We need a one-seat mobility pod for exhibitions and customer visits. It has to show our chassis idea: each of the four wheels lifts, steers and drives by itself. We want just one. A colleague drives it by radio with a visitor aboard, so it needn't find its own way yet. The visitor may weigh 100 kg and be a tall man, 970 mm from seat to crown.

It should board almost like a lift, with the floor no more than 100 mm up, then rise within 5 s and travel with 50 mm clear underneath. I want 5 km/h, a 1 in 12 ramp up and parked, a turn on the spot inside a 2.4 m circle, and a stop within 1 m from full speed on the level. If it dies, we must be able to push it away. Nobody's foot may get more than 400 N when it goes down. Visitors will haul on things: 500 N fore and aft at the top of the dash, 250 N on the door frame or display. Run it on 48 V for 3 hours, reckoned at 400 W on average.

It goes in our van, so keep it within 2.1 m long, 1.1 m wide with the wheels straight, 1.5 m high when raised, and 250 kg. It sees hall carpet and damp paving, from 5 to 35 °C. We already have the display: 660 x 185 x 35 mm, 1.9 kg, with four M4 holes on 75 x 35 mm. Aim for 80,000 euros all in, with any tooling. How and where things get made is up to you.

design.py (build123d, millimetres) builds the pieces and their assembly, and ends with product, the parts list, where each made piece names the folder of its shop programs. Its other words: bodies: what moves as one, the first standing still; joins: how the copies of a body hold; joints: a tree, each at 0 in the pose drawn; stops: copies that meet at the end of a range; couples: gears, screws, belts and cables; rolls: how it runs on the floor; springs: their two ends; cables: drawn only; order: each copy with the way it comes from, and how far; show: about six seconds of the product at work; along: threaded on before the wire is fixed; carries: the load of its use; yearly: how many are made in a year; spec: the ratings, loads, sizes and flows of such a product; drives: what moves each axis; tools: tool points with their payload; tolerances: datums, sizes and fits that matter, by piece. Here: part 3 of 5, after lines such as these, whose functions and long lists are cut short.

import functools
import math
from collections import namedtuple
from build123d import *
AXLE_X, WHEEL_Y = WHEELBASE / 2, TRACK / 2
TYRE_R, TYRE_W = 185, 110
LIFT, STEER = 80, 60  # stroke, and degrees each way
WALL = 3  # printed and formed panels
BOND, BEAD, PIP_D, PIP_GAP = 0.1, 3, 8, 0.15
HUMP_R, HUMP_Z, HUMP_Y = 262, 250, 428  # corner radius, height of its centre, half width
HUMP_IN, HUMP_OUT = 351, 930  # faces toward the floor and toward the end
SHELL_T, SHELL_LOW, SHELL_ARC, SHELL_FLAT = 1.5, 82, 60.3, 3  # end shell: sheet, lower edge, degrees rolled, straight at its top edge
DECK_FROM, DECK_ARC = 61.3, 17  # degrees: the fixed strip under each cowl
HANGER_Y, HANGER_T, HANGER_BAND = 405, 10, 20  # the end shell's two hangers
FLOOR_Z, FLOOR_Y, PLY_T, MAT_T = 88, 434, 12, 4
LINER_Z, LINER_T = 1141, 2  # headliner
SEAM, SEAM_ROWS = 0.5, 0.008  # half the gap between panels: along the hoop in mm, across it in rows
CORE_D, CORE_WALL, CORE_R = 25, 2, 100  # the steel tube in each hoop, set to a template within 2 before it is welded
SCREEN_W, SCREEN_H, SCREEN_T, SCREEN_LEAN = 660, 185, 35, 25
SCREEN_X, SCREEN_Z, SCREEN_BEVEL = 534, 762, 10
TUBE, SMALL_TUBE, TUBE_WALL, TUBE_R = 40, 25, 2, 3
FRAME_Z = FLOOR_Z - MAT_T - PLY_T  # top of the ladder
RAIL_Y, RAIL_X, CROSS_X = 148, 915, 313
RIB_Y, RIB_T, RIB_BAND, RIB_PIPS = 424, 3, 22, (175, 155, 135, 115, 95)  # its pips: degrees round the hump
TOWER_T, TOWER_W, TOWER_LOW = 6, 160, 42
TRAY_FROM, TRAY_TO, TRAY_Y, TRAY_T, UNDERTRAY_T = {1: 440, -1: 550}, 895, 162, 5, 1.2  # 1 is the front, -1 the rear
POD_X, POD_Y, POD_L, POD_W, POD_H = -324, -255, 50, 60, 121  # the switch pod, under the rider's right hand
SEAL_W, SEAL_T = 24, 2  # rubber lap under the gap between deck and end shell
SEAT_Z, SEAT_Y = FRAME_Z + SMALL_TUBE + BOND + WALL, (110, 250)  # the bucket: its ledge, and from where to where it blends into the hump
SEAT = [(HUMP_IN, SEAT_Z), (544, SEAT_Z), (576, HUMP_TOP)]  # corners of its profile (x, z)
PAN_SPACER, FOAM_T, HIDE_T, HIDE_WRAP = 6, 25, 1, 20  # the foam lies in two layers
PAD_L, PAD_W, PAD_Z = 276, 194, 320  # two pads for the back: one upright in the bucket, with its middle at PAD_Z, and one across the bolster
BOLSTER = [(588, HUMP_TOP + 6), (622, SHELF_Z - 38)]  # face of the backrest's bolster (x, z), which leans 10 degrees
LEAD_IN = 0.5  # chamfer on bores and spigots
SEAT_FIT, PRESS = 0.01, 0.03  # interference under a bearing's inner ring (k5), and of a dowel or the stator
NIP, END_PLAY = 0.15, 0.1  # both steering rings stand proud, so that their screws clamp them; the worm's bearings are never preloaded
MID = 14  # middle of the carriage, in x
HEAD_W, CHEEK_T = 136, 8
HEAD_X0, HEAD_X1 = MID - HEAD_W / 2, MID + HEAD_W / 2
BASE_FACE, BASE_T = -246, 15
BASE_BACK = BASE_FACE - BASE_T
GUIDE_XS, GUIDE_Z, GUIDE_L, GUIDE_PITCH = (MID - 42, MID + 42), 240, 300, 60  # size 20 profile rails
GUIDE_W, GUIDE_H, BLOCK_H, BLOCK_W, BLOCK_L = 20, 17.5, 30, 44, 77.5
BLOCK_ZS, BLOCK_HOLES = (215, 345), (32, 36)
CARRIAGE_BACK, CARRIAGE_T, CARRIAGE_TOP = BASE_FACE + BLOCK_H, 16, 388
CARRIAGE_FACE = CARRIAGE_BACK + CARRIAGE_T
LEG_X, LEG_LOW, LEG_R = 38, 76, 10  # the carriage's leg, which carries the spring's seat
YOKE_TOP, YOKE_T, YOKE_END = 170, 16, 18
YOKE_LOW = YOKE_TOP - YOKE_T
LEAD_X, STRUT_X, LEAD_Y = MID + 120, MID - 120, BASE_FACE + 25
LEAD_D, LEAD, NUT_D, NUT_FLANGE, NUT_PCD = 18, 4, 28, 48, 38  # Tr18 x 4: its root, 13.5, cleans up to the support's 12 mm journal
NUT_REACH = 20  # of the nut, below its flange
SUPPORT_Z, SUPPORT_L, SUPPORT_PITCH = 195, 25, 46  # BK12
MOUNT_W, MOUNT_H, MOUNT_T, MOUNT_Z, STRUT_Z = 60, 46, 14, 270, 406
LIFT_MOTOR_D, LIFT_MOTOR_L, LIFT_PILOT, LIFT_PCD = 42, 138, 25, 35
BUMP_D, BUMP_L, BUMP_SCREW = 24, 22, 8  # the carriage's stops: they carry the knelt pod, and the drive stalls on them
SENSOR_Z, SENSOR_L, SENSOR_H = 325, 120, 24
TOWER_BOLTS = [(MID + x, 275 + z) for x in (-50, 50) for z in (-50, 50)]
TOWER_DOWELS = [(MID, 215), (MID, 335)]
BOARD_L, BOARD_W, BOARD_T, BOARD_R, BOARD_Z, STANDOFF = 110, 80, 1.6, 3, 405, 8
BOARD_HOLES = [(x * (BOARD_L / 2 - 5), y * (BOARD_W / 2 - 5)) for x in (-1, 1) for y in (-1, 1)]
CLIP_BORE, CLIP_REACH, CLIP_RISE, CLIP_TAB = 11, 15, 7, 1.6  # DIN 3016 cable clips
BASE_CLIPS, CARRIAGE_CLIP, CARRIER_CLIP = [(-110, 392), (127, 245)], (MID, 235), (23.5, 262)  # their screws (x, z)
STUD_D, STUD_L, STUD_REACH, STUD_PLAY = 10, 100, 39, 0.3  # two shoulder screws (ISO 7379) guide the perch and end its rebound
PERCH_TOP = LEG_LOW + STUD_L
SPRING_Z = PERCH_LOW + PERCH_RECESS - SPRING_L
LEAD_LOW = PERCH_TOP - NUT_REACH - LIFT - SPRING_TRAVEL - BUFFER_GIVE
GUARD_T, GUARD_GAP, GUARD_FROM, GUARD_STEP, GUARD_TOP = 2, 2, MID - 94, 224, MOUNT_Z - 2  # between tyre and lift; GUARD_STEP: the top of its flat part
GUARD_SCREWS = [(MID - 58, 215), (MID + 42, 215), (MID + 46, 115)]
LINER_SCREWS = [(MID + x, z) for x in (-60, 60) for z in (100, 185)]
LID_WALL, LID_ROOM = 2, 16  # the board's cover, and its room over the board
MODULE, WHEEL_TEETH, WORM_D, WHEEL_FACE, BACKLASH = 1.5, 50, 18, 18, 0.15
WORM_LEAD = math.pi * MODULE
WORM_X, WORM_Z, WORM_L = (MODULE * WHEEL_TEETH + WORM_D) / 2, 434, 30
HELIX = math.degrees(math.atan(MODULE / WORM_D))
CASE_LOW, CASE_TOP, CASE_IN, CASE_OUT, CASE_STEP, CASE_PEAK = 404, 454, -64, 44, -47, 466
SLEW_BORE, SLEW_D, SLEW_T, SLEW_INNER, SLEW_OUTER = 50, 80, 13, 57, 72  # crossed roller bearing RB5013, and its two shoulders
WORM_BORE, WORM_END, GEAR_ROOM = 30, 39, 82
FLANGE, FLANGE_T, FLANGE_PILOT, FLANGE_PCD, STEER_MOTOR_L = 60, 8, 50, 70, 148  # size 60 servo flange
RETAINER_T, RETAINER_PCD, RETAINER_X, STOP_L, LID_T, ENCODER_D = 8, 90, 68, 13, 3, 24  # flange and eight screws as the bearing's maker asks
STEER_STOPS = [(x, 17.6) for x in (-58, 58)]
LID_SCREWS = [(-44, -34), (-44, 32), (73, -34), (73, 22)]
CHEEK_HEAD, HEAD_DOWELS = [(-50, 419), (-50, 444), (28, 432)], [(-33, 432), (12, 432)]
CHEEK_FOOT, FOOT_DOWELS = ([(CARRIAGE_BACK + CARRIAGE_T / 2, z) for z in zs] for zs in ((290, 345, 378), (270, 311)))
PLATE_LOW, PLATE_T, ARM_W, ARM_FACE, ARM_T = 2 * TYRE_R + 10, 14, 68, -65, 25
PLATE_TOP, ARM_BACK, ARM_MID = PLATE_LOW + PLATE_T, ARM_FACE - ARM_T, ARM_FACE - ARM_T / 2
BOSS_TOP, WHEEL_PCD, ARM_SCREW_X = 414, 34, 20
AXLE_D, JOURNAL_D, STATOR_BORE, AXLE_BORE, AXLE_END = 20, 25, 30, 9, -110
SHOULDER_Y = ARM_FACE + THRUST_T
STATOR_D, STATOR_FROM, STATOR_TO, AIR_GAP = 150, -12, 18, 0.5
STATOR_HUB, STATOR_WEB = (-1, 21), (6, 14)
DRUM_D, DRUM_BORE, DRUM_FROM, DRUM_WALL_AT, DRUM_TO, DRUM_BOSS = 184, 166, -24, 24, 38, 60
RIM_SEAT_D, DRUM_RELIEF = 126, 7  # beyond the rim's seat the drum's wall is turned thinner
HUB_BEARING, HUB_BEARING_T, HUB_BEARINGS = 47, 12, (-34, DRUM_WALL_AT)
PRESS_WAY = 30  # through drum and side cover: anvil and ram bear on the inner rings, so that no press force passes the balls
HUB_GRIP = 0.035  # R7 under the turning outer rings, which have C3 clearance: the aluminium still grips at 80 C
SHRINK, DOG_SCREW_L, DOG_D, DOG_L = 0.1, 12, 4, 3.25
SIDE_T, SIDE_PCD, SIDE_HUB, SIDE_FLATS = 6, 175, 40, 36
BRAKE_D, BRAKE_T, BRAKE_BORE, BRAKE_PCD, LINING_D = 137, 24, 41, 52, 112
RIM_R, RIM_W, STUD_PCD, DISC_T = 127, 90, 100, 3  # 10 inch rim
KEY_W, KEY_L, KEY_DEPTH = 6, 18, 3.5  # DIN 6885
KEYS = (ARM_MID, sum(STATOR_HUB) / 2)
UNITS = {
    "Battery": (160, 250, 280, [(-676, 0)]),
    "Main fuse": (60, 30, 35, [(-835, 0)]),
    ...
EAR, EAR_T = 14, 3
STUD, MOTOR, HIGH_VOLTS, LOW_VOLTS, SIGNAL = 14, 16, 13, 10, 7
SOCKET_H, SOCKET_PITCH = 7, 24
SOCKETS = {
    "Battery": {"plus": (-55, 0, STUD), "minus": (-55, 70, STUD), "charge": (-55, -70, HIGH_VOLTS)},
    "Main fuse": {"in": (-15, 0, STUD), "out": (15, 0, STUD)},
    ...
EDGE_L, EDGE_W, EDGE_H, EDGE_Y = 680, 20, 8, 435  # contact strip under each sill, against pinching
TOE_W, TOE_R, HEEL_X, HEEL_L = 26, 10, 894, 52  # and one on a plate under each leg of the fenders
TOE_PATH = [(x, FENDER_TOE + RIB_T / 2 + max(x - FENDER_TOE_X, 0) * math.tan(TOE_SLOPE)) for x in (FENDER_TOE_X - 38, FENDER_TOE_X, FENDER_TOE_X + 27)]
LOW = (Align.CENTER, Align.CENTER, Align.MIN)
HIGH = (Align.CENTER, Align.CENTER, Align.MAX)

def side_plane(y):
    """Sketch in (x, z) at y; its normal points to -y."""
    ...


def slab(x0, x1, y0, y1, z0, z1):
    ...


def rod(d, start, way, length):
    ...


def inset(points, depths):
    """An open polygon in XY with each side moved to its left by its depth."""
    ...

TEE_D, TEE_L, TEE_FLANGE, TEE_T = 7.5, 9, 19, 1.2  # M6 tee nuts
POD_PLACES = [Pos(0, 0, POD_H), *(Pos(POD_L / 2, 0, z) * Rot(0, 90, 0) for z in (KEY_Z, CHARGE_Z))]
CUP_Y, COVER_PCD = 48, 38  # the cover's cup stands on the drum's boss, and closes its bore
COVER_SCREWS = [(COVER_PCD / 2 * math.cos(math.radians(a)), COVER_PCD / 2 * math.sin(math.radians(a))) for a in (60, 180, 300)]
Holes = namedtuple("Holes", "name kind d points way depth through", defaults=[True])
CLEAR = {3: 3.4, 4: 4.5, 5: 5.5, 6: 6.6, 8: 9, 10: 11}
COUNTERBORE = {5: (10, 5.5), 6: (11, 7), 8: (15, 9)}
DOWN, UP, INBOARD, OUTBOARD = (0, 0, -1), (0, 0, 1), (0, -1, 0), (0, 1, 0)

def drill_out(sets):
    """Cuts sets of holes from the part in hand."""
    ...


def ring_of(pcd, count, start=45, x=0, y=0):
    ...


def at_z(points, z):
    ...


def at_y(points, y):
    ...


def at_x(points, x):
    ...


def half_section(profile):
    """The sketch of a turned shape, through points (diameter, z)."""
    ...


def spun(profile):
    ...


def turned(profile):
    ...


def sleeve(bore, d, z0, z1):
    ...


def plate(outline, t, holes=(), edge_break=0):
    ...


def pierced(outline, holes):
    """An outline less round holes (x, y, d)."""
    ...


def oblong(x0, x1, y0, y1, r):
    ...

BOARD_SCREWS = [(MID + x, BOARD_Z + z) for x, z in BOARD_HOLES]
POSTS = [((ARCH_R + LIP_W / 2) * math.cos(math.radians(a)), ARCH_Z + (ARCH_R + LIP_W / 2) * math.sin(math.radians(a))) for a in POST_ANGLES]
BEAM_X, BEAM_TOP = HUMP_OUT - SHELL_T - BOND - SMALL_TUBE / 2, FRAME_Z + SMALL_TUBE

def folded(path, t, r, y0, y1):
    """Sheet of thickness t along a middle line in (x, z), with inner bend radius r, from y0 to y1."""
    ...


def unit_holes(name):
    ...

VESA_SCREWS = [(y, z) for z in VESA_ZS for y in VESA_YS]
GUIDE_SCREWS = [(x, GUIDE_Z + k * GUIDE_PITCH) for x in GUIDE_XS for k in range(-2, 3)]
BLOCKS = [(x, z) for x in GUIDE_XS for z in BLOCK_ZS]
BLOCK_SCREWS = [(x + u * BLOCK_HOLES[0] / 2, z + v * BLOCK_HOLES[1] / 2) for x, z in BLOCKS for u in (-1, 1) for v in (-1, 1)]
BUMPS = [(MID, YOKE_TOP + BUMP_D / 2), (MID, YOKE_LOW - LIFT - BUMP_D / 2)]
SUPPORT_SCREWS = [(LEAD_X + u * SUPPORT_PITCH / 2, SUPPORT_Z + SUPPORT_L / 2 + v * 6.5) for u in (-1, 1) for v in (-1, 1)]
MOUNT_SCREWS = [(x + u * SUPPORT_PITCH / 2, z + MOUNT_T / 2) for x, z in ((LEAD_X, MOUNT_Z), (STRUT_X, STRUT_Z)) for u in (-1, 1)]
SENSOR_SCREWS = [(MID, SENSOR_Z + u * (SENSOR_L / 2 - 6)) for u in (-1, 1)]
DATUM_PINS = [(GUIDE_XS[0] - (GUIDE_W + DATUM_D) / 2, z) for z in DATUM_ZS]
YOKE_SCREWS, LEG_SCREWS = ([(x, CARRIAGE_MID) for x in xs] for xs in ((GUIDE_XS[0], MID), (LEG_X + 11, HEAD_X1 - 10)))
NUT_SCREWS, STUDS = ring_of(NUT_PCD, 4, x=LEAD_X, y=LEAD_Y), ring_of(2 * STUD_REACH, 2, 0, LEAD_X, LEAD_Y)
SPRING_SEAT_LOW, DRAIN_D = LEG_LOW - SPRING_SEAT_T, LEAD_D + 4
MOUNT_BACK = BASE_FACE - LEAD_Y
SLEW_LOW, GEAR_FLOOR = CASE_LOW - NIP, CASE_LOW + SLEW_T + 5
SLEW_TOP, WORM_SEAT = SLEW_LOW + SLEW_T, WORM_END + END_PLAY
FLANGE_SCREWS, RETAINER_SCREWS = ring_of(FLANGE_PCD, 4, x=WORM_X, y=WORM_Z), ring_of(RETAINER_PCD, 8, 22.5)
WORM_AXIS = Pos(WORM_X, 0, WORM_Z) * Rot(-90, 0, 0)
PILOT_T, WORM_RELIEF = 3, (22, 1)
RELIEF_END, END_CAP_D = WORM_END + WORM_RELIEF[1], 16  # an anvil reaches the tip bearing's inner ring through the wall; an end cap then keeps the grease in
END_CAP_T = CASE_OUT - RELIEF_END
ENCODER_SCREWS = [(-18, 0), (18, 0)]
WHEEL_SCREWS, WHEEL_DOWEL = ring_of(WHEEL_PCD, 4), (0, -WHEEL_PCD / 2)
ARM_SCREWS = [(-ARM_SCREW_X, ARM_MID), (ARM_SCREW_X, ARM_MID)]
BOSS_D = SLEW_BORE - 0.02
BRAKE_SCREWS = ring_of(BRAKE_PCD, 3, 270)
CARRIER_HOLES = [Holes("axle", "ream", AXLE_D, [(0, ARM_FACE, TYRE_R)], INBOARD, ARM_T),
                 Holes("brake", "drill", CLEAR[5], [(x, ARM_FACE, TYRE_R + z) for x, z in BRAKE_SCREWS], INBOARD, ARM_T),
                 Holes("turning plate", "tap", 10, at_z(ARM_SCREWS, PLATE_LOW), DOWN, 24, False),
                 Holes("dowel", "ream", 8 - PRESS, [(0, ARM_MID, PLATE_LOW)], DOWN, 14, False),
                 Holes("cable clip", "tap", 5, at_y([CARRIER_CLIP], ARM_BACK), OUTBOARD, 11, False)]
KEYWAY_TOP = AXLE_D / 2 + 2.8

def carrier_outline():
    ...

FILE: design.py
def carrier_window():
    return oblong(-13, 13, TYRE_R + 40, PLATE_LOW - 50, 12)


def make_wheel_carrier():
    outline, window = carrier_outline(), carrier_window()
    with BuildPart() as piece:
        with BuildSketch(side_plane(ARM_FACE)):
            add(outline)
            add(window, mode=Mode.SUBTRACT)
            with Locations((0, TYRE_R + KEYWAY_TOP / 2)):
                Rectangle(KEY_W, KEYWAY_TOP, mode=Mode.SUBTRACT)
        extrude(amount=ARM_T)
        drill_out(CARRIER_HOLES)
    return piece.part


WORM_TIP, WORM_ROOT, WORM_BACK, WORM_HUB = WORM_D + 2 * MODULE, WORM_D - 2.5 * MODULE, CASE_IN + PILOT_T, 20
WORM_GROOVE = WORM_LEAD / 2 - 2.5 * MODULE * math.tan(math.radians(20))  # width at the root
SOCKET_D, SOCKET_END, SOCKET_KEY = 10, -37, 3  # for the gearhead's keyed shaft
WORM_NECK = WORM_ROOT - 0.25
WORM_PROFILE = [(0, WORM_END - 0.5), (9, WORM_END - 0.5), (10 + SEAT_FIT, WORM_END - 1), (10 + SEAT_FIT, WORM_END - 9), (WORM_NECK, WORM_END - 9),
                (WORM_NECK, WORM_L / 2 + 2), (WORM_TIP, WORM_L / 2 - 1.5), (WORM_TIP, 1.5 - WORM_L / 2),
                (WORM_NECK, -WORM_L / 2 - 2), (WORM_NECK, -26), (WORM_HUB, -29), (WORM_HUB, WORM_BACK + 7), (17 + SEAT_FIT, WORM_BACK + 7),
                (17 + SEAT_FIT, WORM_BACK + 1), (16, WORM_BACK + 0.5), (SOCKET_D + 1, WORM_BACK + 0.5),
                (SOCKET_D, WORM_BACK + 1), (SOCKET_D, SOCKET_END), (0, SOCKET_END)]


def worm():
    """Of a bought matched set: hardened and ground, single start, right-handed; a groove lies on +x at z = 0."""
    top = WORM_GROOVE / 2 + (WORM_TIP + 1 - WORM_ROOT) / 2 * math.tan(math.radians(20))
    section = Face(Wire.make_polygon([(WORM_ROOT / 2, 0, -WORM_GROOVE / 2), (WORM_TIP / 2 + 0.5, 0, -top), (WORM_TIP / 2 + 0.5, 0, top),
                                      (WORM_ROOT / 2, 0, WORM_GROOVE / 2)]))
    turn = Solid.sweep(section, Wire([Edge.make_helix(WORM_LEAD, WORM_LEAD, WORM_D / 2)]), is_frenet=True)
    with BuildPart() as piece:
        revolve(Rot(0, 0, 50) * half_section(WORM_PROFILE), Axis.Z)
        for k in range(-4, 4):
            add(Pos(0, 0, k * WORM_LEAD) * turn, mode=Mode.SUBTRACT)
        add(slab(0, SOCKET_D / 2 + 1.4, -SOCKET_KEY / 2, SOCKET_KEY / 2, WORM_BACK, SOCKET_END), mode=Mode.SUBTRACT)
    return piece.part


WHEEL_D, WHEEL_LOW, WHEEL_TOP = MODULE * WHEEL_TEETH, WORM_Z - WHEEL_FACE / 2, WORM_Z + WHEEL_FACE / 2
WHEEL_BASE = BOSS_TOP + NIP
WHEEL_PROFILE = [(0, WHEEL_BASE), (BOSS_D - 1, WHEEL_BASE), (BOSS_D, WHEEL_BASE + LEAD_IN), (BOSS_D, SLEW_TOP), (SLEW_INNER, SLEW_TOP), (SLEW_INNER, WHEEL_LOW),
                 (0, WHEEL_LOW)]
WHEEL_HOLES = [Holes("turning plate", "counterbore", 6, at_z(WHEEL_SCREWS, WHEEL_TOP), DOWN, WHEEL_TOP - BOSS_TOP),
               Holes("dowel", "ream", 6.03, at_z([WHEEL_DOWEL], WHEEL_TOP), DOWN, WHEEL_TOP - BOSS_TOP),
               Holes("encoder magnet", "drill", 6.1, [(0, 0, WHEEL_TOP)], DOWN, 3, False)]
WHEEL_TWIST = math.degrees(WHEEL_FACE * math.tan(math.radians(HELIX)) / (WHEEL_D / 2))


def wheel_teeth():
    """Involute outline with a tooth on +x."""
    base, radii = WHEEL_D / 2 * math.cos(math.radians(20)), [WHEEL_D / 2 + k * MODULE for k in (-1.25, 0.1, 1.5)]
    involute = lambda r: math.tan(math.acos(base / r)) - math.acos(base / r)
    halves = [(WORM_LEAD / 2 - BACKLASH) / WHEEL_D + involute(WHEEL_D / 2) - involute(r) for r in radii]
    point = lambda r, a: Vector(r * math.cos(a), r * math.sin(a))
    edges, step = [], 2 * math.pi / WHEEL_TEETH
    for k in range(WHEEL_TEETH):
        rise, fall = ([point(r, k * step + side * h) for r, h in zip(radii, halves)] for side in (-1, 1))
        edges += [Edge.make_three_point_arc(*rise), Edge.make_line(rise[2], fall[2]), Edge.make_three_point_arc(*fall[::-1]),
                  Edge.make_line(fall[0], point(radii[0], (k + 1) * step - halves[0]))]
    return Wire(edges)


def worm_wheel():
    """The set's throated wheel, bored and drilled to order: 320 MPa on its flanks at 45 N m, 400 at 70; its bronze bears 520."""
    teeth = wheel_teeth()
    with BuildPart() as piece:
        add(Solid.make_loft([Pos(0, 0, WORM_Z + side * WHEEL_FACE / 2) * Rot(0, 0, side * WHEEL_TWIST / 2) * teeth for side in (-1, 1)], ruled=True))
        with Locations((0, 0, WORM_Z)):
            Torus(WORM_X, WORM_D / 2 - MODULE, rotation=(0, 0, 180 / WHEEL_TEETH), mode=Mode.SUBTRACT)
        revolve(half_section(WHEEL_PROFILE), Axis.Z)
        drill_out(WHEEL_HOLES)
    return piece.part


# ================================================================ hub motor
COLLAR_D, COLLAR_AT = 34, HUB_BEARINGS[0] + HUB_BEARING_T
LEAD_HOLE_D, LEAD_HOLE_Y, LEAD_SLANT = 8, -28, 45  # the leads leave the bore here, slanting away from the side cover
AXLE_TOP = HUB_BEARINGS[1] + HUB_BEARING_T - 0.5
AXLE_FIT, JOURNAL, STATOR_SEAT = AXLE_D - 0.02, JOURNAL_D + SEAT_FIT, STATOR_BORE + PRESS
AXLE_PROFILE = [(0, AXLE_TOP), (JOURNAL_D - 1, AXLE_TOP), (JOURNAL, AXLE_TOP - 0.5), (JOURNAL, HUB_BEARINGS[1]), (STATOR_BORE - 1, HUB_BEARINGS[1]),
                (STATOR_SEAT, HUB_BEARINGS[1] - 0.5), (STATOR_SEAT, STATOR_HUB[0]), (COLLAR_D, STATOR_HUB[0]),
                (COLLAR_D, COLLAR_AT + 2), (STATOR_BORE + 1, COLLAR_AT), (JOURNAL, COLLAR_AT), (JOURNAL, HUB_BEARINGS[0] - 1),
                (JOURNAL_D - 0.2, HUB_BEARINGS[0] - 2), (JOURNAL_D - 0.2, SHOULDER_Y + 0.2), (JOURNAL_D - 0.6, SHOULDER_Y), (AXLE_FIT, SHOULDER_Y),
                (AXLE_FIT, ARM_BACK + 1.5), (AXLE_FIT - 1, ARM_BACK + 1),
                (13.8, ARM_BACK + 1), (13.8, ARM_BACK - 2), (16, ARM_BACK - 2), (16, AXLE_END + 1), (14, AXLE_END), (AXLE_BORE, AXLE_END),
                (AXLE_BORE, LEAD_HOLE_Y + 3), (0, LEAD_HOLE_Y + 3)]
KEY_SEATS = [(KEYS[0], AXLE_D / 2), (KEYS[1], STATOR_BORE / 2)]
LEAD_WAY = Vector(math.sin(math.radians(LEAD_SLANT)), 0, math.cos(math.radians(LEAD_SLANT)))
SPOT_D, LEAD_RUN = 10, 18  # a spot face in the collar, square to the leads' hole, and that hole's length
SPOT_DEPTH = COLLAR_D / 2 / LEAD_WAY.X + SPOT_D / 2 - LEAD_RUN
SPOT_FACE = Plane(origin=Vector(0, 0, LEAD_HOLE_Y) + LEAD_WAY * LEAD_RUN, x_dir=(0, 1, 0), z_dir=LEAD_WAY)
AXLE_HOLES = [Holes("leads", "drill", LEAD_HOLE_D, [tuple(SPOT_FACE.origin)], tuple(-LEAD_WAY), LEAD_RUN, False)]


def make_axle():
    """Hollow for the motor's leads; one key holds it in the carrier, the other holds the stator."""
    with BuildPart() as piece:
        revolve(half_section(AXLE_PROFILE), Axis.Z)
        for z, r in KEY_SEATS:
            with BuildSketch(Plane.YZ.offset(r - KEY_DEPTH)):
                with Locations((0, z)):
                    SlotOverall(KEY_L, KEY_W, rotation=90)
            extrude(amount=KEY_W, mode=Mode.SUBTRACT)
        with BuildSketch(SPOT_FACE):
            Circle(SPOT_D / 2)
        extrude(amount=SPOT_DEPTH + 1, mode=Mode.SUBTRACT)
        drill_out(AXLE_HOLES)
    return piece.part


SIDE_SCREWS, WHEEL_BOLTS = ring_of(SIDE_PCD, 6, 30), ring_of(STUD_PCD, 4)
SEAT_END, HUB_SEAT = HUB_BEARINGS[1] + HUB_BEARING_T, HUB_BEARING - HUB_GRIP

DRUM_PROFILE = [(PRESS_WAY + 2 * LEAD_IN, CUP_Y), (DRUM_BOSS - 2, CUP_Y), (DRUM_BOSS, CUP_Y - 1), (DRUM_BOSS, DRUM_TO), (RIM_SEAT_D, DRUM_TO),
                (RIM_SEAT_D + 2 * DRUM_RELIEF, DRUM_TO - DRUM_RELIEF), (DRUM_D - 4, DRUM_TO - DRUM_RELIEF), (DRUM_D, DRUM_TO - DRUM_RELIEF - 2),
                (DRUM_D, DRUM_FROM), (DRUM_BORE + 1, DRUM_FROM), (DRUM_BORE, DRUM_FROM + 0.5), (DRUM_BORE, STATOR_TO),
                (DRUM_BORE - 6, STATOR_TO), (DRUM_BORE - 6, DRUM_WALL_AT), (HUB_BEARING + 1, DRUM_WALL_AT), (HUB_SEAT, DRUM_WALL_AT + 0.5),
                (HUB_SEAT, SEAT_END), (HUB_BEARING - 4, SEAT_END), (HUB_BEARING - 4, SEAT_END + 1.5), (PRESS_WAY, SEAT_END + 1.5), (PRESS_WAY, CUP_Y - LEAD_IN)]
ROTOR_SCREWS = [Rot(0, 0, angle) * Pos(DRUM_D / 2, 0, (STATOR_FROM + STATOR_TO) / 2) * Rot(0, 90, 0) for angle in (0, 120, 240)]
DRUM_HOLES = [Holes("side cover", "tap", 4, at_z(SIDE_SCREWS, DRUM_FROM), UP, 11, False),
              *(Holes("magnet ring", "tap", 6, [tuple(at.position)], tuple(-Plane(at).z_dir), (DRUM_D - DRUM_BORE) / 2 + 0.5) for at in ROTOR_SCREWS),
              Holes("wheel bolts", "tap", 10, at_z(WHEEL_BOLTS, DRUM_TO), DOWN, DRUM_TO - DRUM_WALL_AT),
              Holes("wheel cover", "tap", 4, at_z(COVER_SCREWS, CUP_Y), DOWN, CUP_Y - SEAT_END - 1.5)]


def make_motor_drum():
    with BuildPart() as piece:
        revolve(half_section(DRUM_PROFILE), Axis.Z)
        drill_out(DRUM_HOLES)
    return piece.part


SIDE_BACK, SIDE_FRONT, SIDE_BOSS, SIDE_END = DRUM_FROM - SIDE_T, DRUM_FROM + 3, HUB_BEARINGS[0] - 5, ARM_FACE + 14
SPIGOT = DRUM_BORE - 0.12
SIDE_PROFILE = [(PRESS_WAY, SIDE_END), (SIDE_HUB - 1, SIDE_END), (SIDE_HUB, SIDE_END + 0.5), (SIDE_HUB, SIDE_BOSS), (DRUM_BOSS, SIDE_BOSS),
                (DRUM_BOSS + 18, SIDE_BACK), (DRUM_D - 1, SIDE_BACK), (DRUM_D, SIDE_BACK + 0.5), (DRUM_D, DRUM_FROM), (SPIGOT, DRUM_FROM),
                (SPIGOT, SIDE_FRONT - 0.5), (SPIGOT - 1, SIDE_FRONT), (HUB_BEARING + 1, SIDE_FRONT), (HUB_SEAT, SIDE_FRONT - 0.5), (HUB_SEAT, HUB_BEARINGS[0]),
                (HUB_BEARING - 6, HUB_BEARINGS[0]), (HUB_BEARING - 6, HUB_BEARINGS[0] - 1), (PRESS_WAY, HUB_BEARINGS[0] - 1)]
SIDE_HOLES = [Holes("drum", "drill", CLEAR[4], at_z(SIDE_SCREWS, SIDE_BACK), UP, SIDE_T)]


def make_side_cover():
    """Two flats on its hub drive the brake's disc."""
    with BuildPart() as piece:
        revolve(half_section(SIDE_PROFILE), Axis.Z)
        with Locations([(side * (SIDE_FLATS + 10) / 2, 0, SIDE_BOSS) for side in (1, -1)]):
            Box(10, SIDE_HUB, SIDE_BOSS - SIDE_END, align=HIGH, mode=Mode.SUBTRACT)
        drill_out(SIDE_HOLES)
    return piece.part


def make_corner_board():
    """Microcontroller, CAN, the lift's H-bridge, and the brake's switch with its clamp."""
    return plate(pierced(oblong(-BOARD_L / 2, BOARD_L / 2, -BOARD_W / 2, BOARD_W / 2, BOARD_R), [(x, y, 3.2) for x, y in BOARD_HOLES]), BOARD_T)


PLUGS = {"supply": (-29, -30), "motor": (0, -30), "brake": (32, -30), "height": (34, 30), "encoder": (-34, 30)}  # on the corner board
PLUG_WINDOWS = {"supply": 29, "motor": 27, "brake": 15, "height": 13, "encoder": 18}  # lengths
PLUG_H, BOARD_LED = 10, (18.5, 18)


def make_board_cover():
    """Drawn on the board's underside. Its posts stand on the board, its skirt reaches nearly to the tower, and each plug and the LED have a window."""
    length, width, top = BOARD_L + 2, BOARD_W + 2, BOARD_T + LID_ROOM
    with BuildPart() as piece:
        with BuildSketch(Plane.XY.offset(0.5 - STANDOFF)):
            RectangleRounded(length + 2 * LID_WALL, width + 2 * LID_WALL, BOARD_R + LID_WALL)
        extrude(amount=top + LID_WALL + STANDOFF - 0.5)
        with BuildSketch(Plane.XY.offset(top)):
            RectangleRounded(length, width, BOARD_R)
        extrude(amount=-top - STANDOFF, mode=Mode.SUBTRACT)
        with Locations(at_z(BOARD_HOLES, BOARD_T)):
            Cylinder(3.5, LID_ROOM, align=LOW)
        with Locations(at_z(BOARD_HOLES, top + LID_WALL)):
            Hole(CLEAR[3] / 2, LID_ROOM + LID_WALL)
        with BuildSketch(Plane.XY.offset(top)):
            for name, place in PLUGS.items():
                with Locations(place):
                    RectangleRounded(PLUG_WINDOWS[name], 13, 2)
            with Locations(BOARD_LED):
                Circle(4)
        extrude(amount=LID_WALL, mode=Mode.SUBTRACT)
    return piece.part


# ================================================================ bought parts
def hexagon(flats, z0, z1):
    return Solid.extrude(Face(Wire.make_polygon(at_z(ring_of(flats / math.cos(math.pi / 6), 6, 0), z0))), (0, 0, z1 - z0))


def built(solids, less=()):
    with BuildPart() as piece:
        add(solids)
        if less:
            add(less, mode=Mode.SUBTRACT)
    return piece.part


def cap_screw(d, length):
    head, key = {3: (5.5, 2.5), 4: (7, 3), 5: (8.5, 4), 6: (10, 5), 8: (13, 6), 10: (16, 8)}[d]
    return built([spun([(0, -length), (d - 1, -length), (d, 0.5 - length), (d, 0), (head, 0), (head, d), (0, d)])], [hexagon(key, 0.45 * d, d)])


def button_screw(d, length):
    head, high, key = {4: (7.6, 2.2, 2.5), 6: (10.5, 3.3, 4), 8: (14, 4.4, 5)}[d]
    return built([spun([(0, -length), (d - 1, -length), (d, 0.5 - length), (d, 0), (head, 0), (head, 0.6), (d, high), (0, high)])],
                 [hexagon(key, high / 3, high)])


def shoulder_screw():
    """ISO 7379, standing on its shoulder."""
    return built([spun([(0, -13), (7, -13), (8, -12.5), (8, 0), (STUD_D, 0), (STUD_D, STUD_L), (16, STUD_L), (16, STUD_L + 7), (0, STUD_L + 7)])],
                 [hexagon(5, STUD_L + 3, STUD_L + 7)])


def sunk_screw(d, length):
    return built([spun([(0, -length), (d - 1, -length), (d, 0.5 - length), (d, -0.62 * d), (2.24 * d, 0), (0, 0)])], [hexagon(0.6 * d, -0.44 * d, 0)])


def hex_bolt(length):
    return built([rod(10, (0, 0, 0), DOWN, length), hexagon(16, 0, 6.4)])


def tapping_screw(length):
    return turned([(0, -length), (1, -length), (4.8, 3.8 - length), (4.8, 0), (9.1, 0), (9.1, 2.3), (6.1, 4), (0, 4)])


def set_screw():
    return built([spun([(0, -5), (3.8, -5), (5, -4.4), (5, 0), (0, 0)])], [hexagon(2.5, -2, 0)])


def dog_screw():
    thread = DOG_L - DOG_SCREW_L
    return built([spun([(0, -DOG_SCREW_L), (DOG_D, -DOG_SCREW_L), (DOG_D, thread), (5, thread), (6, thread + 0.5), (6, 0), (0, 0)])], [hexagon(3, -3.5, 0)])


def nut(d, flats, height):
    return built([hexagon(flats, 0, height)], [rod(d, (0, 0, 0), UP, height)])


def dowel(d, length):
    return turned([(0, 0), (0.8 * d, 0), (d, 0.1 * d), (d, length - 0.1 * d), (0.8 * d, length), (0, length)])


def key():
    with BuildPart() as piece:
        with BuildSketch(Plane.YZ):
            SlotOverall(KEY_L, KEY_W, rotation=90)
        extrude(amount=KEY_W)
    return piece.part


def guide_rail():
    zs = [z - GUIDE_Z for _, z in GUIDE_SCREWS[:5]]
    grooves = [slab(x - 2, x + 2, 7, 12, -GUIDE_L / 2, GUIDE_L / 2) for x in (-GUIDE_W / 2, GUIDE_W / 2)]
    return built([slab(-GUIDE_W / 2, GUIDE_W / 2, 0, GUIDE_H, -GUIDE_L / 2, GUIDE_L / 2)],
                 grooves + [rod(d, (0, y, z), OUTBOARD, GUIDE_H) for z in zs for d, y in ((6, 0), (9.5, GUIDE_H - 8.5))])


BLOCK_THREADS = [(u * BLOCK_HOLES[0] / 2, BLOCK_H, v * BLOCK_HOLES[1] / 2) for u in (-1, 1) for v in (-1, 1)]


def guide_block():
    half, play = GUIDE_W / 2, 0.04
    channel = [slab(-half - play, half + play, y0, y1, -BLOCK_L, BLOCK_L) for y0,
               y1 in ((0, 7 + play), (12 - play, GUIDE_H + play))] + [slab(2 - half - play, half - 2 + play, 0, GUIDE_H, -BLOCK_L, BLOCK_L)]
    return built([slab(-BLOCK_W / 2, BLOCK_W / 2, 4.6, BLOCK_H, -BLOCK_L / 2, BLOCK_L / 2)], channel + [rod(5, p, INBOARD, 7) for p in BLOCK_THREADS])


LOCK_Z, COUPLING_Z = SUPPORT_Z + SUPPORT_L + 2, MOUNT_Z - 32


def lead_screw():
    """Its end is machined for a BK12 support."""
    flat = slab(-5, 5, COUPLING_SCREWS[0][0], 6, COUPLING_Z, COUPLING_Z + 13)
    return built([spun([(0, LEAD_LOW), (LEAD_D - 4, LEAD_LOW), (LEAD_D, LEAD_LOW + 2), (LEAD_D, SUPPORT_Z - 2), (12, SUPPORT_Z - 2), (12, COUPLING_Z - 2),
                        (10, COUPLING_Z - 2), (10, COUPLING_Z + 13), (0, COUPLING_Z + 13)])], [flat])


def lead_nut():
    body = spun([(LEAD_D + 0.1, -NUT_REACH), (NUT_D - 0.05, -NUT_REACH), (NUT_D - 0.05, 0), (NUT_FLANGE, 0), (NUT_FLANGE, 8), (LEAD_D + 0.1, 8)])
    return built([body], [rod(CLEAR[5], p, UP, 8) for p in at_z(ring_of(NUT_PCD, 4), 0)])


def screw_support():
    blocks = [slab(-30, 30, MOUNT_BACK, MOUNT_BACK + 32.5, 0, SUPPORT_L), slab(-17, 17, MOUNT_BACK, MOUNT_BACK + 43, 0, SUPPORT_L)]
    room = spun([(0, 0), (19.1, 0), (19.1, 5), (24.1, 5), (24.1, SUPPORT_L - 5), (19.1, SUPPORT_L - 5), (19.1, SUPPORT_L), (0, SUPPORT_L)])
    return built(blocks, [room] + [rod(CLEAR[6], (x - LEAD_X, MOUNT_BACK, z - SUPPORT_Z), OUTBOARD, 43) for x, z in SUPPORT_SCREWS])


def support_bearings():
    return turned([(12, -2), (19, -2), (19, 5.03), (24, 5.03), (24, SUPPORT_L - 5.03), (19, SUPPORT_L - 5.03), (19, SUPPORT_L + 2), (12, SUPPORT_L + 2)])


COUPLING_SCREWS = [(4.5, 7), (3.5, 23)]  # the flat that each bears on, and its height


def coupling():
    return built([spun([(10.02, 0), (25, 0), (25, 30), (8.02, 30), (8.02, 15), (10.02, 15)])], [rod(5, (0, 0, z), OUTBOARD, 13) for _, z in COUPLING_SCREWS])


def lift_motor():
    body = spun([(8.1, -2), (LIFT_PILOT - 0.05, -2), (LIFT_PILOT - 0.05, 0), (LIFT_MOTOR_D, 0), (LIFT_MOTOR_D, 44), (40, 45), (40, 118), (34, 118),
                 (34, LIFT_MOTOR_L), (0, LIFT_MOTOR_L), (0, 20), (14.1, 20), (14.1, 10), (8.1, 10)])
    return built([body], [rod(4, p, UP, 8) for p in at_z(ring_of(LIFT_PCD, 4), 0)])


def lift_motor_shaft():
    return built([spun([(0, -28), (8, -28), (8, 10.04), (14, 10.04), (14, 19.96), (0, 19.96)])], [slab(-4, 4, COUPLING_SCREWS[1][0], 5, -28, -10)])


DAMPER_L, ROD_L = 140, STRUT_Z - YOKE_TOP - 20


def damper_body():
    return turned([(0, -YOKE_T - 13), (8, -YOKE_T - 13), (8, 0), (26, 0), (28, 2), (28, DAMPER_L), (10.1, DAMPER_L), (10.1, 10), (0, 10)])


def damper_rod():
    return turned([(0, -ROD_L), (10, -ROD_L), (10, -4), (20, -4), (20, 0), (8, 0), (8, MOUNT_T + 12), (0, MOUNT_T + 12)])


def height_sensor():
    return built([slab(-7, 7, 0, SENSOR_H, -SENSOR_L / 2, SENSOR_L / 2)],
                 [rod(d, (0, y, z - SENSOR_Z), OUTBOARD, SENSOR_H) for _, z in SENSOR_SCREWS for d, y in ((CLEAR[4], 0), (8, SENSOR_H - 6))])


def steering_motor():
    """Along z from its flange, the body toward -z. Its hollow pilot holds the outer ring of the worm's bearing."""
    body = spun([(26, 0), (26, PILOT_T), (FLANGE_PILOT - 0.05, PILOT_T), (FLANGE_PILOT - 0.05, 0), (56, 0), (56, -58), (54, -59), (54, -112), (57, -112),
                 (57, -STEER_MOTOR_L), (0, -STEER_MOTOR_L), (0, 0)])
    flange = Solid.extrude(oblong(-FLANGE / 2, FLANGE / 2, -FLANGE / 2, FLANGE / 2, 3), (0, 0, -FLANGE_T))
    room = spun([(0, 0), (SOCKET_D + 0.1, 0), (SOCKET_D + 0.1, -10), (18.1, -10), (18.1, -22), (0, -22)])
    return built([body, flange], [room] + [rod(CLEAR[5], p, DOWN, FLANGE_T) for p in at_z(ring_of(FLANGE_PCD, 4), 0)])


def steering_motor_shaft():
    """With its key."""
    return built([spun([(0, 25), (SOCKET_D - 0.02, 25), (SOCKET_D - 0.02, -10.04), (18, -10.04), (18, -21.96), (0, -21.96)]),
                  slab(0, SOCKET_D / 2 + 1.2, -SOCKET_KEY / 2, SOCKET_KEY / 2, 6, 24)])


def end_cap():
    """A steel cup in rubber, whose rim is 0.2 over its bore; it is open toward the worm."""
    d = END_CAP_D + 0.2
    return turned([(0, END_CAP_T), (d, END_CAP_T), (d, 0.8), (d - 1.2, 0), (d - 3, 0), (d - 3, END_CAP_T - 1.2), (0, END_CAP_T - 1.2)])


def encoder():
    """Its nose reaches through the lid to 2 mm above the magnet."""
    return built([rod(ENCODER_D, (0, 0, -12), UP, 21), Solid.extrude(oblong(-23, 23, -6, 6, 5), (0, 0, 3))],
                 [rod(CLEAR[3], p, UP, 3) for p in at_z(ENCODER_SCREWS, 0)])


def standoff():
    return built([hexagon(5.5, 0, STANDOFF), rod(3, (0, 0, 0), DOWN, 5)], [rod(3, (0, 0, STANDOFF), DOWN, 6)])


def stator():
    """Laminated core with its end windings."""
    a, b, (h0, h1), (w0, w1) = STATOR_FROM, STATOR_TO, STATOR_HUB, STATOR_WEB
    core = spun([(STATOR_BORE, h0), (38, h0), (44, w0), (90, w0), (90, a - 4), (140, a - 4), (140, a), (STATOR_D, a), (STATOR_D, b), (140, b),
                 (140, b + 4), (90, b + 4), (90, w1), (44, w1), (44, h1), (STATOR_BORE, h1)])
    slots = [Rot(0, 0, 360 * k / 27) * slab(70.5, STATOR_D, -1.5, 1.5, a, b) for k in range(27)]
    return built([core], slots + [slab(0, STATOR_BORE / 2 + 2.8, -KEY_W / 2, KEY_W / 2, h0, h1)])


def magnet_ring():
    """Its yoke is ground and drilled to order, for the shrink fit and the three dog points."""
    ring = sleeve(STATOR_D + 2 * AIR_GAP, DRUM_BORE + SHRINK, STATOR_FROM, STATOR_TO)
    return built([ring], [at * rod(DOG_D + 0.05, (0, 0, 0), DOWN, DOG_SCREW_L + 0.5) for at in ROTOR_SCREWS])


BRAKE_DISC = (ARM_FACE + 15, ARM_FACE + 21)


RELEASE_ANGLE, RELEASE_R = -40, 135  # the release lever: degrees from level, and where its knob is


def brake():
    """Its hand release locks past centre, and opens the sealed switch at the lever's root as it leaves home. The knob is reached round the tyre."""
    a, b, bore = BRAKE_DISC[0] - 0.2, BRAKE_DISC[1] + 0.2, BRAKE_BORE
    body = spun([(bore, ARM_FACE), (BRAKE_D, ARM_FACE), (BRAKE_D, ARM_FACE + BRAKE_T), (44, ARM_FACE + BRAKE_T), (44, b), (LINING_D + 1, b), (LINING_D + 1, a),
                 (44, a), (44, ARM_FACE + 12), (bore, ARM_FACE + 12)])
    lever = [slab(BRAKE_D / 2 - 4, BRAKE_D / 2 + 12, -12, 12, ARM_FACE, ARM_FACE + 8), slab(BRAKE_D / 2, RELEASE_R, -6, 6, ARM_FACE, ARM_FACE + 4),
             rod(20, (RELEASE_R, 0, ARM_FACE + 4), DOWN, 24), slab(BRAKE_D / 2 - 6, BRAKE_D / 2 + 10, 12, 32, ARM_FACE, ARM_FACE + 10)]
    return built([body, *(Rot(0, 0, RELEASE_ANGLE) * part for part in lever)], [rod(5, p, UP, 12) for p in at_z(BRAKE_SCREWS, ARM_FACE)])


def brake_disc():
    hole = rod(SIDE_HUB + 0.1, (0, 0, ARM_FACE), UP, BRAKE_T) & slab(-SIDE_FLATS / 2 - 0.05, SIDE_FLATS / 2 + 0.05, -SIDE_HUB, SIDE_HUB, ARM_FACE, 0)
    return built([rod(LINING_D, (0, 0, BRAKE_DISC[0]), UP, BRAKE_DISC[1] - BRAKE_DISC[0])], [hole])


def rim():
    """Four M10 on a 100 circle; its valve, behind the wheel cover, is left out"""
    d, w = 2 * RIM_R, RIM_W / 2
    section = [(DRUM_BOSS + 0.2, DRUM_TO), (d - 5, DRUM_TO), (d - 5, 26), (d - 25, 18), (d - 25, -18), (d - 5, -26), (d - 5, -w - 2.5), (d + 22, -w - 2.5),
               (d + 22, -w), (d, -w), (d, -25), (d - 20, -17), (d - 20, 17), (d, 25), (d, w), (d + 22, w), (d + 22, w + 2.5), (d - 5, w + 2.5),
               (d - 5, DRUM_TO + DISC_T), (DRUM_BOSS + 0.2, DRUM_TO + DISC_T)]
    return built([spun(section)], [rod(CLEAR[10], p, UP, DISC_T) for p in at_z(WHEEL_BOLTS, DRUM_TO)])


def tyre():
    """With two grooves round its crown and slanted ones in both shoulders."""
    w, bead = TYRE_W / 2, RIM_W / 2
    half = [(RIM_R, bead), (RIM_R + 12, bead), (RIM_R + 18, w - 1), (RIM_R + 36, w)]
    with BuildPart() as piece:
        with BuildSketch(Plane.XZ):
            with BuildLine():
                wall = Polyline((RIM_R, bead - 9), *half)
                shoulder = Bezier(half[-1], (TYRE_R - 3, w), (TYRE_R, 22))
                Polyline(shoulder @ 1, (TYRE_R, 15), (TYRE_R - 4, 14), (TYRE_R - 4, 11), (TYRE_R, 10), (TYRE_R, 0))
                Polyline((TYRE_R - 11, 0), (TYRE_R - 12, 30), (RIM_R + 34, w - 8), (RIM_R + 20, w - 9), wall @ 0)
                mirror(about=Plane.XZ)
            make_face()
        revolve(axis=Axis.Z)
        groove = Solid.extrude(Face(Wire.make_polygon([(TYRE_R - 3.5, -1.5, 22), (TYRE_R - 9, -1.5, 43), (TYRE_R - 19, -1.5, w + 1), (TYRE_R + 2, -1.5, w + 1),
                (TYRE_R + 2, -1.5, 22)])), (0, 3.5, 0))
        add([Rot(0, 0, 12 * k + 6 * side) * Rot(180 * side, 0, 0) * Rot(12, 0, 0) * groove for k in range(30) for side in (0, 1)], mode=Mode.SUBTRACT)
    return piece.part


def tray_unit(name):
    length, width, height, _ = UNITS[name]
    case = oblong(-length / 2, length / 2, -width / 2, width / 2, 4)
    with BuildPart() as piece:
        Box(length + 2 * EAR, width, EAR_T, align=LOW)
        extrude(case, amount=height)
        with BuildSketch(Plane.XY.offset(height)):
            for x, y, size in SOCKETS[name].values():
                with Locations((x, y)):
                    if size == STUD:
                        Circle(STUD / 2)
                    else:
                        Rectangle(size, size)
                        with Locations((size / 2, 0)):
                            Rectangle(2, 3)
        extrude(amount=SOCKET_H)
        with Locations(at_z(unit_holes(name), EAR_T)):
            Hole(CLEAR[5] / 2, EAR_T)
    return piece.part


def contact_strip(length):
    with BuildPart() as piece:
        Box(length, EDGE_W, EDGE_H, align=HIGH)
        fillet(piece.edges().filter_by(Axis.X).group_by(Axis.Z)[0], EDGE_H - 2)
    return piece.part


def toe_strip():
    """Bent to the underside of its plate."""
    path = inset([Vector(*p) for p in TOE_PATH], [-(RIB_T + EDGE_H) / 2] * len(TOE_PATH))
    return folded([(p.X, p.Y) for p in path], EDGE_H, TOE_R + RIB_T, -EDGE_W / 2, EDGE_W / 2)


def display():
    glass = slab(-SCREEN_T / 2, 0.6 - SCREEN_T / 2, 6 - SCREEN_W / 2, SCREEN_W / 2 - 6, 6 - SCREEN_H / 2, SCREEN_H / 2 - 6)
    case = slab(-SCREEN_T / 2, SCREEN_T / 2, -SCREEN_W / 2, SCREEN_W / 2, -SCREEN_H / 2, SCREEN_H / 2)
    case = case.chamfer(SCREEN_BEVEL, None, case.edges().group_by(Axis.X)[-1])
    return built([case], [glass] + [rod(4, p, (-1, 0, 0), 8) for p in at_x(VESA_SCREWS, SCREEN_T / 2)])


def panel_lug():
    return slab(-1.5, 1.5, 10, 12.7, 0.5 - WALL, 0)


def stop_button():
    return built([spun([(0, -34), (22, -34), (22, 0), (30, 0), (30, 8), (20, 8), (20, 14), (40, 14), (40, 21), (28, 26), (0, 27)]), panel_lug()])


def key_switch():
    return built([spun([(0, -34), (22, -34), (22, 0), (30, 0), (30, 6), (26, 9), (0, 9)]), panel_lug()], [slab(-4, 4, -1, 1, 3, 9)])


def charge_socket():
    return built([spun([(0, -26), (22, -26), (22, 0), (30, 0), (30, 4), (0, 4)]), panel_lug()], [rod(2.4, p, DOWN, 10) for p in at_z(ring_of(8, 3), 4)])


def lamp():
    """Its saddle is bonded to the hoop's core; it shines along +x."""
    return built([slab(5, 28, -12, 12, -15, 15), rod(20, (28, 0, 0), (1, 0, 0), 5)], [rod(CORE_D + 2 * BOND, (0, 0, -15), UP, 30)])


def tee_nut():
    """Its four prongs are left out"""
    return turned([(6, -TEE_L), (TEE_D, -TEE_L), (TEE_D, -TEE_T), (TEE_FLANGE, -TEE_T), (TEE_FLANGE, 0), (6, 0)])


def tube_plug():
    cap, bore = TUBE / 2 - 0.2, TUBE / 2 - TUBE_WALL
    return built([Solid.extrude(oblong(-cap, cap, -cap, cap, TUBE_R), (0, 0, 4)), Solid.extrude(oblong(-bore, bore, -bore, bore, 2), (0, 0, -14))],
                 [slab(3 - bore, bore - 3, 3 - bore, bore - 3, -14, 0)])


def shell_seal():
    r = HUMP_R - SHELL_T - BOND - SEAL_T / 2
    arc = math.degrees(SEAL_W / r)
    with BuildPart() as piece:
        with BuildSketch(side_plane(HANGER_Y - HANGER_T)):
            with BuildLine():
                CenterArc((HUMP_OUT - HUMP_R, HUMP_Z), r, DECK_FROM - 0.4 * arc, arc)
            trace(line_width=SEAL_T)
        extrude(amount=2 * (HANGER_Y - HANGER_T))
    return piece.part


def grommet(bore, d, lip, grip):
    return turned([(bore, -2), (lip, -2), (lip, 0), (d, 0), (d, grip), (lip, grip), (lip, grip + 2), (bore, grip + 2)])


def axle_grommet():
    return turned([(6, -2), (13, -2), (13, 0), (AXLE_BORE + 0.2, 0), (AXLE_BORE + 0.2, 7), (AXLE_BORE - 1, 8), (6, 8)])


def cable_clip():
    loop = (CLIP_REACH, -6, CLIP_RISE)
    return built([slab(-6, CLIP_REACH - 2, -6, 6, 0, CLIP_TAB), rod(2 * CLIP_RISE - 0.2, loop, OUTBOARD, 12)],
                 [rod(CLIP_BORE, loop, OUTBOARD, 12), rod(CLEAR[5], (0, 0, 0), UP, CLIP_TAB)])


# ================================================================ where everything sits
ENDS = [Location(), Rot(0, 0, 180)]
CORNERS = [Pos(x * AXLE_X, y * WHEEL_Y, 0) * Rot(0, 0, 90 - 90 * y) for x in (1, -1) for y in (1, -1)]
OUT, IN, OVER, FORE, AFT = Rot(-90, 0, 0), Rot(90, 0, 0), Rot(180, 0, 0), Rot(0, 90, 0), Rot(0, -90, 0)  # which way a piece's z points
HUB = Pos(0, 0, TYRE_R) * OUT
KEYED, WHEEL = HUB * Rot(0, 0, -90), HUB * Rot(0, 0, 180)
WORM = WORM_AXIS * Rot(0, 0, 180)
TOWER_BACK = BASE_BACK - TOWER_T
BOARD = Pos(MID, TOWER_BACK - STANDOFF, BOARD_Z) * IN
SIDEWAYS = Plane.YZ.location
HERE = [Location()]


def places(points, turn=Location(), frame=Location()):
    return [frame * Pos(*p) * turn for p in points]


CLIPS = [Pos(*at_y(BASE_CLIPS, BASE_BACK)[0]) * IN * Rot(0, 0, -90), Pos(*at_y(BASE_CLIPS, BASE_BACK)[1]) * IN * Rot(0, 0, 180),
         Pos(*at_y([CARRIAGE_CLIP], CARRIAGE_FACE)[0]) * OUT * Rot(0, 0, 180), Pos(*at_y([CARRIER_CLIP], ARM_BACK)[0]) * IN * Rot(0, 0, 180)]
CLIP_LINKS = ("frame", "frame", "carriage", "knuckle")

# Each piece of a corner: the link that carries it (or one for each copy), and its places.
FITTED = {
    "Tower": ("frame", [Pos(0, BASE_BACK, 0) * IN]),
    "Corner base": ("frame", HERE),
    "Tower dowel": ("frame", places(at_y(TOWER_DOWELS, TOWER_BACK), OUT)),
    "Tower washer": ("frame", places(at_y(TOWER_BOLTS, TOWER_BACK), IN)),
    "Tower bolt": ("frame", places(at_y(TOWER_BOLTS, TOWER_BACK - 2), IN)),
    "Guide rail": ("frame", places([(x, BASE_FACE, GUIDE_Z) for x in GUIDE_XS])),
    "Datum pin": ("frame", places(at_y(DATUM_PINS, BASE_FACE - 8), OUT)),
    "Rail screw": ("frame", places(at_y(GUIDE_SCREWS, BASE_FACE + GUIDE_H - 8.5), OUT)),
    "Bump stop": ("frame", places(at_y(BUMPS, BASE_FACE), OUT)),
    "Bump stop screw": ("frame", places(at_y(BUMPS, BASE_FACE + BUMP_L), OUT)),
    "Screw support": ("frame", [Pos(LEAD_X, LEAD_Y, SUPPORT_Z)]),
    "Support screw": ("frame", places(at_y(SUPPORT_SCREWS, BASE_FACE + 32.5), OUT)),
    "Motor mount": ("frame", [Pos(LEAD_X, LEAD_Y, MOUNT_Z)]),
    "Strut seat": ("frame", [Pos(STRUT_X, LEAD_Y, STRUT_Z)]),
    "Mount screw": ("frame", places(at_y(MOUNT_SCREWS, BASE_FACE + MOUNT_H), OUT)),
    "Lift motor": ("frame", [Pos(LEAD_X, LEAD_Y, MOUNT_Z + MOUNT_T)]),
    "Lift motor screw": ("frame", places(at_z(ring_of(LIFT_PCD, 4, x=LEAD_X, y=LEAD_Y), MOUNT_Z), OVER)),
    "Damper rod": ("frame", [Pos(STRUT_X, LEAD_Y, STRUT_Z)]),
    "Rod nut": ("frame", [Pos(STRUT_X, LEAD_Y, STRUT_Z + MOUNT_T)]),
    "Height sensor": ("frame", [Pos(MID, BASE_FACE, SENSOR_Z)]),
    "Sensor screw": ("frame", places(at_y(SENSOR_SCREWS, BASE_FACE + SENSOR_H - 6), OUT)),
    "Standoff": ("frame", places(at_y(BOARD_SCREWS, TOWER_BACK), IN)),
    "Corner board": ("frame", [BOARD]),
    "Board cover": ("frame", [BOARD]),
    "Board screw": ("frame", places(at_z(BOARD_HOLES, BOARD_T + LID_ROOM + LID_WALL), frame=BOARD)),
    "Splash plate screw": ("frame", places(at_y(LINER_SCREWS, TOWER_BACK - LINER_T), IN)),
    "Lead screw": ("screw", [Pos(LEAD_X, LEAD_Y, 0)]),
    "Support bearings": ("screw", [Pos(LEAD_X, LEAD_Y, SUPPORT_Z)]),
    "Lock nut, thread lock": ("screw", [Pos(LEAD_X, LEAD_Y, LOCK_Z)]),
    "Coupling": ("screw", [Pos(LEAD_X, LEAD_Y, COUPLING_Z)]),
    "Coupling screw, thread lock": ("screw", places([(LEAD_X, LEAD_Y + r + 5, COUPLING_Z + z) for r, z in COUPLING_SCREWS], OUT)),
    "Lift motor shaft": ("screw", [Pos(LEAD_X, LEAD_Y, MOUNT_Z + MOUNT_T)]),
    "Spring perch": ("perch", HERE),
    "Lead nut": ("perch", [Pos(LEAD_X, LEAD_Y, PERCH_TOP)]),
    "Lead nut screw": ("perch", places(at_z(NUT_SCREWS, PERCH_TOP + 8))),
    "Guide block": ("carriage", places(at_y(BLOCKS, BASE_FACE))),
    "Carriage": ("carriage", HERE),
    "Block screw": ("carriage", places(at_y(BLOCK_SCREWS, CARRIAGE_FACE - COUNTERBORE[5][1]), OUT)),
    "Yoke": ("carriage", HERE),
    "Yoke screw": ("carriage", places(at_z(YOKE_SCREWS, YOKE_LOW), OVER)),
    "Spring seat": ("carriage", HERE),
    "Spring seat screw": ("carriage", places(at_z(LEG_SCREWS, SPRING_SEAT_LOW + COUNTERBORE[8][1]), OVER)),
    "Spring": ("carriage", [Pos(LEAD_X, LEAD_Y, SPRING_Z)]),
    "Guide stud, thread lock": ("carriage", places(at_z(STUDS, LEG_LOW))),
    "Buffer": ("carriage", places(at_z(STUDS, LEG_LOW))),
    "Lift guard": ("carriage", HERE),
    "Guard screw, thread lock": ("carriage", places(at_y(GUARD_SCREWS, CARRIAGE_FACE + GUARD_T), OUT)),
    "Damper": ("carriage", [Pos(STRUT_X, LEAD_Y, YOKE_TOP)]),
    "Damper nut": ("carriage", [Pos(STRUT_X, LEAD_Y, YOKE_LOW) * OVER]),
    "Height magnet": ("carriage", [Pos(MID, CARRIAGE_BACK, SENSOR_Z + LIFT / 2) * IN]),
    "Cheek": ("carriage", [Pos(x, 0, 0) * SIDEWAYS for x in (HEAD_X0 - CHEEK_T, HEAD_X1)]),
    "Cheek screw": ("carriage", places(at_x(CHEEK_FOOT + CHEEK_HEAD, HEAD_X0 - CHEEK_T), AFT) + places(at_x(CHEEK_FOOT + CHEEK_HEAD, HEAD_X1 + CHEEK_T), FORE)),
    "Cheek dowel": ("carriage", places(at_x(FOOT_DOWELS + HEAD_DOWELS, HEAD_X0 - CHEEK_T), FORE)
                    + places(at_x(FOOT_DOWELS + HEAD_DOWELS, HEAD_X1 + CHEEK_T), AFT)),
    "Steering case": ("carriage", HERE),
    "Slewing ring": ("carriage", [Pos(0, 0, SLEW_LOW)]),
    "Bearing retainer": ("carriage", [Pos(0, 0, SLEW_LOW - RETAINER_T)]),
    "Retainer screw": ("carriage", places(at_z(RETAINER_SCREWS, SLEW_LOW - RETAINER_T), OVER)),
    "Steering stop": ("carriage", places(at_z(STEER_STOPS, SLEW_LOW - RETAINER_T), OVER)),
    "Steering stop screw": ("carriage", places(at_z(STEER_STOPS, SLEW_LOW - RETAINER_T - STOP_L), OVER)),
    "Gear lid": ("carriage", [Pos(0, 0, CASE_TOP)]),
    "Lid screw": ("carriage", places(at_z(LID_SCREWS, CASE_TOP + LID_T))),
    "Steering encoder": ("carriage", [Pos(0, 0, CASE_TOP + LID_T)]),
    "Encoder screw": ("carriage", places(at_z(ENCODER_SCREWS, CASE_TOP + LID_T + 3))),
    "Steering motor": ("carriage", [WORM * Pos(0, 0, CASE_IN)]),
    "Steering motor screw": ("carriage", places(at_y(FLANGE_SCREWS, CASE_IN - FLANGE_T), IN)),

    "Tip bearing outer": ("carriage", [WORM * Pos(0, 0, WORM_END - 9)]),
    "End cap": ("carriage", [WORM * Pos(0, 0, RELIEF_END)]),
    "Worm bearing outer": ("carriage", [WORM * Pos(0, 0, WORM_BACK)]),
    "Worm": ("worm", [WORM]),
    "Tip bearing inner": ("worm", [WORM * Pos(0, 0, WORM_END - 9)]),
    "Worm bearing inner": ("worm", [WORM * Pos(0, 0, WORM_BACK)]),
    "Steering motor shaft": ("worm", [WORM * Pos(0, 0, CASE_IN)]),
    "Slewing inner ring": ("knuckle", [Pos(0, 0, SLEW_LOW)]),
    "Turning plate": ("knuckle", HERE),
    "Worm wheel": ("knuckle", HERE),
    "Worm wheel screw": ("knuckle", places(at_z(WHEEL_SCREWS, WHEEL_TOP - COUNTERBORE[6][1]))),
    "Worm wheel dowel": ("knuckle", [Pos(*WHEEL_DOWEL, BOSS_TOP - 12)]),
    "Encoder magnet": ("knuckle", [Pos(0, 0, WHEEL_TOP - 3)]),
    "Wheel carrier": ("knuckle", HERE),
    "Carrier dowel": ("knuckle", [Pos(0, ARM_MID, PLATE_LOW - 12)]),
    "Carrier screw": ("knuckle", places(at_z(ARM_SCREWS, PLATE_TOP))),
    "Axle": ("knuckle", [KEYED]),
    "Key": ("knuckle", places([(r - KEY_DEPTH, 0, z) for z, r in KEY_SEATS], frame=KEYED)),
    "Shoulder washer": ("knuckle", [KEYED * Pos(0, 0, ARM_FACE)]),
    "Axle washer": ("knuckle", [KEYED * Pos(0, 0, ARM_BACK) * OVER]),
    "Axle nut, thread lock": ("knuckle", [KEYED * Pos(0, 0, ARM_BACK - 3) * OVER]),
    "Axle grommet": ("knuckle", [KEYED * Pos(0, 0, AXLE_END)]),
    "Hub stator": ("knuckle", [KEYED]),
    "Hub bearing inner": ("knuckle", places([(0, 0, z) for z in HUB_BEARINGS], frame=HUB)),
    "Brake": ("knuckle", [WHEEL]),
    "Brake screw": ("knuckle", places(at_z(BRAKE_SCREWS, ARM_BACK), OVER, WHEEL)),
    "Motor drum": ("wheel", [WHEEL]),
    "Magnet rotor": ("wheel", [WHEEL]),
    "Rotor screw, thread lock": ("wheel", [WHEEL * at for at in ROTOR_SCREWS]),
    "Hub bearing outer": ("wheel", places([(0, 0, z) for z in HUB_BEARINGS], frame=HUB)),
    "Side cover": ("wheel", [WHEEL]),
    "Side cover screw, thread lock": ("wheel", places(at_z(SIDE_SCREWS, SIDE_BACK), OVER, WHEEL)),
    "Brake disc": ("wheel", [WHEEL]),
    "Rim": ("wheel", [WHEEL]),
    "Tyre": ("wheel", [WHEEL]),
    "Wheel bolt, thread lock": ("wheel", places(at_z(WHEEL_BOLTS, DRUM_TO + DISC_T), frame=WHEEL)),
    "Wheel cover": ("wheel", [WHEEL]),
    "Wheel cover screw, thread lock": ("wheel", places(at_z(COVER_SCREWS, CUP_Y + WALL), frame=WHEEL)),
    "Hub cap": ("wheel", [WHEEL]),
    "Cable clip": (CLIP_LINKS, CLIPS),
    "Clip screw": (CLIP_LINKS, [place * Pos(0, 0, CLIP_TAB) for place in CLIPS]),
}
FRAME_MID = FRAME_Z - TUBE / 2
ACROSS = Rot(0, 0, 90)
TIE_XS = (-AXLE_X, -CROSS_X, 0, CROSS_X, AXLE_X)
QUARTERS = [(1, 1), (1, -1), (-1, 1), (-1, -1)]  # in the order of the corners
LEFT_FENDER = Plane(origin=(AXLE_X, -HUMP_Y - SEAM, 0), x_dir=(1, 0, 0), z_dir=INBOARD).location
RIGHT_FENDER = Plane(origin=(AXLE_X, HUMP_Y + SEAM, 0), x_dir=(-1, 0, 0), z_dir=OUTBOARD).location
POST_PLACES = [Pos(u * (AXLE_X + x), v * (RIB_Y + RIB_T), z) * (OUT if v > 0 else IN) for u, v in QUARTERS for x, z in POSTS]
RIB_PLACES = [Pos(0, v * (RIB_Y + RIB_T / 2) + u * RIB_T / 2, 0) * Rot(0, 0, 90 - 90 * u) * IN for u, v in QUARTERS]
TRAY_TOP = FRAME_Z + TRAY_T
BEAM_EDGE = Pos(BEAM_X, 0, FRAME_Z) * ACROSS
POD = Pos(POD_X, POD_Y, FRAME_Z + PLY_T)
CONTROLS = [POD * place for place in POD_PLACES]
PAN_Z, BAR_TOP = SEAT_Z + PAN_SPACER, FRAME_Z + SMALL_TUBE


def leaning(low, high, z):
    """A pad's place at height z on the slope between two points (x, z) of the rear end; its x points up the slope."""
    up = Vector(low[0] - high[0], 0, high[1] - low[1]).normalized()
    return Plane(origin=Vector(-low[0], 0, low[1]) + up * ((z - low[1]) / up.Z), x_dir=up, z_dir=(up.Z, 0, -up.X)).offset(BOND).location


PADS = [leaning(*SEAT[1:], PAD_Z), leaning(*BOLSTER, (BOLSTER[0][1] + BOLSTER[1][1]) / 2) * ACROSS]
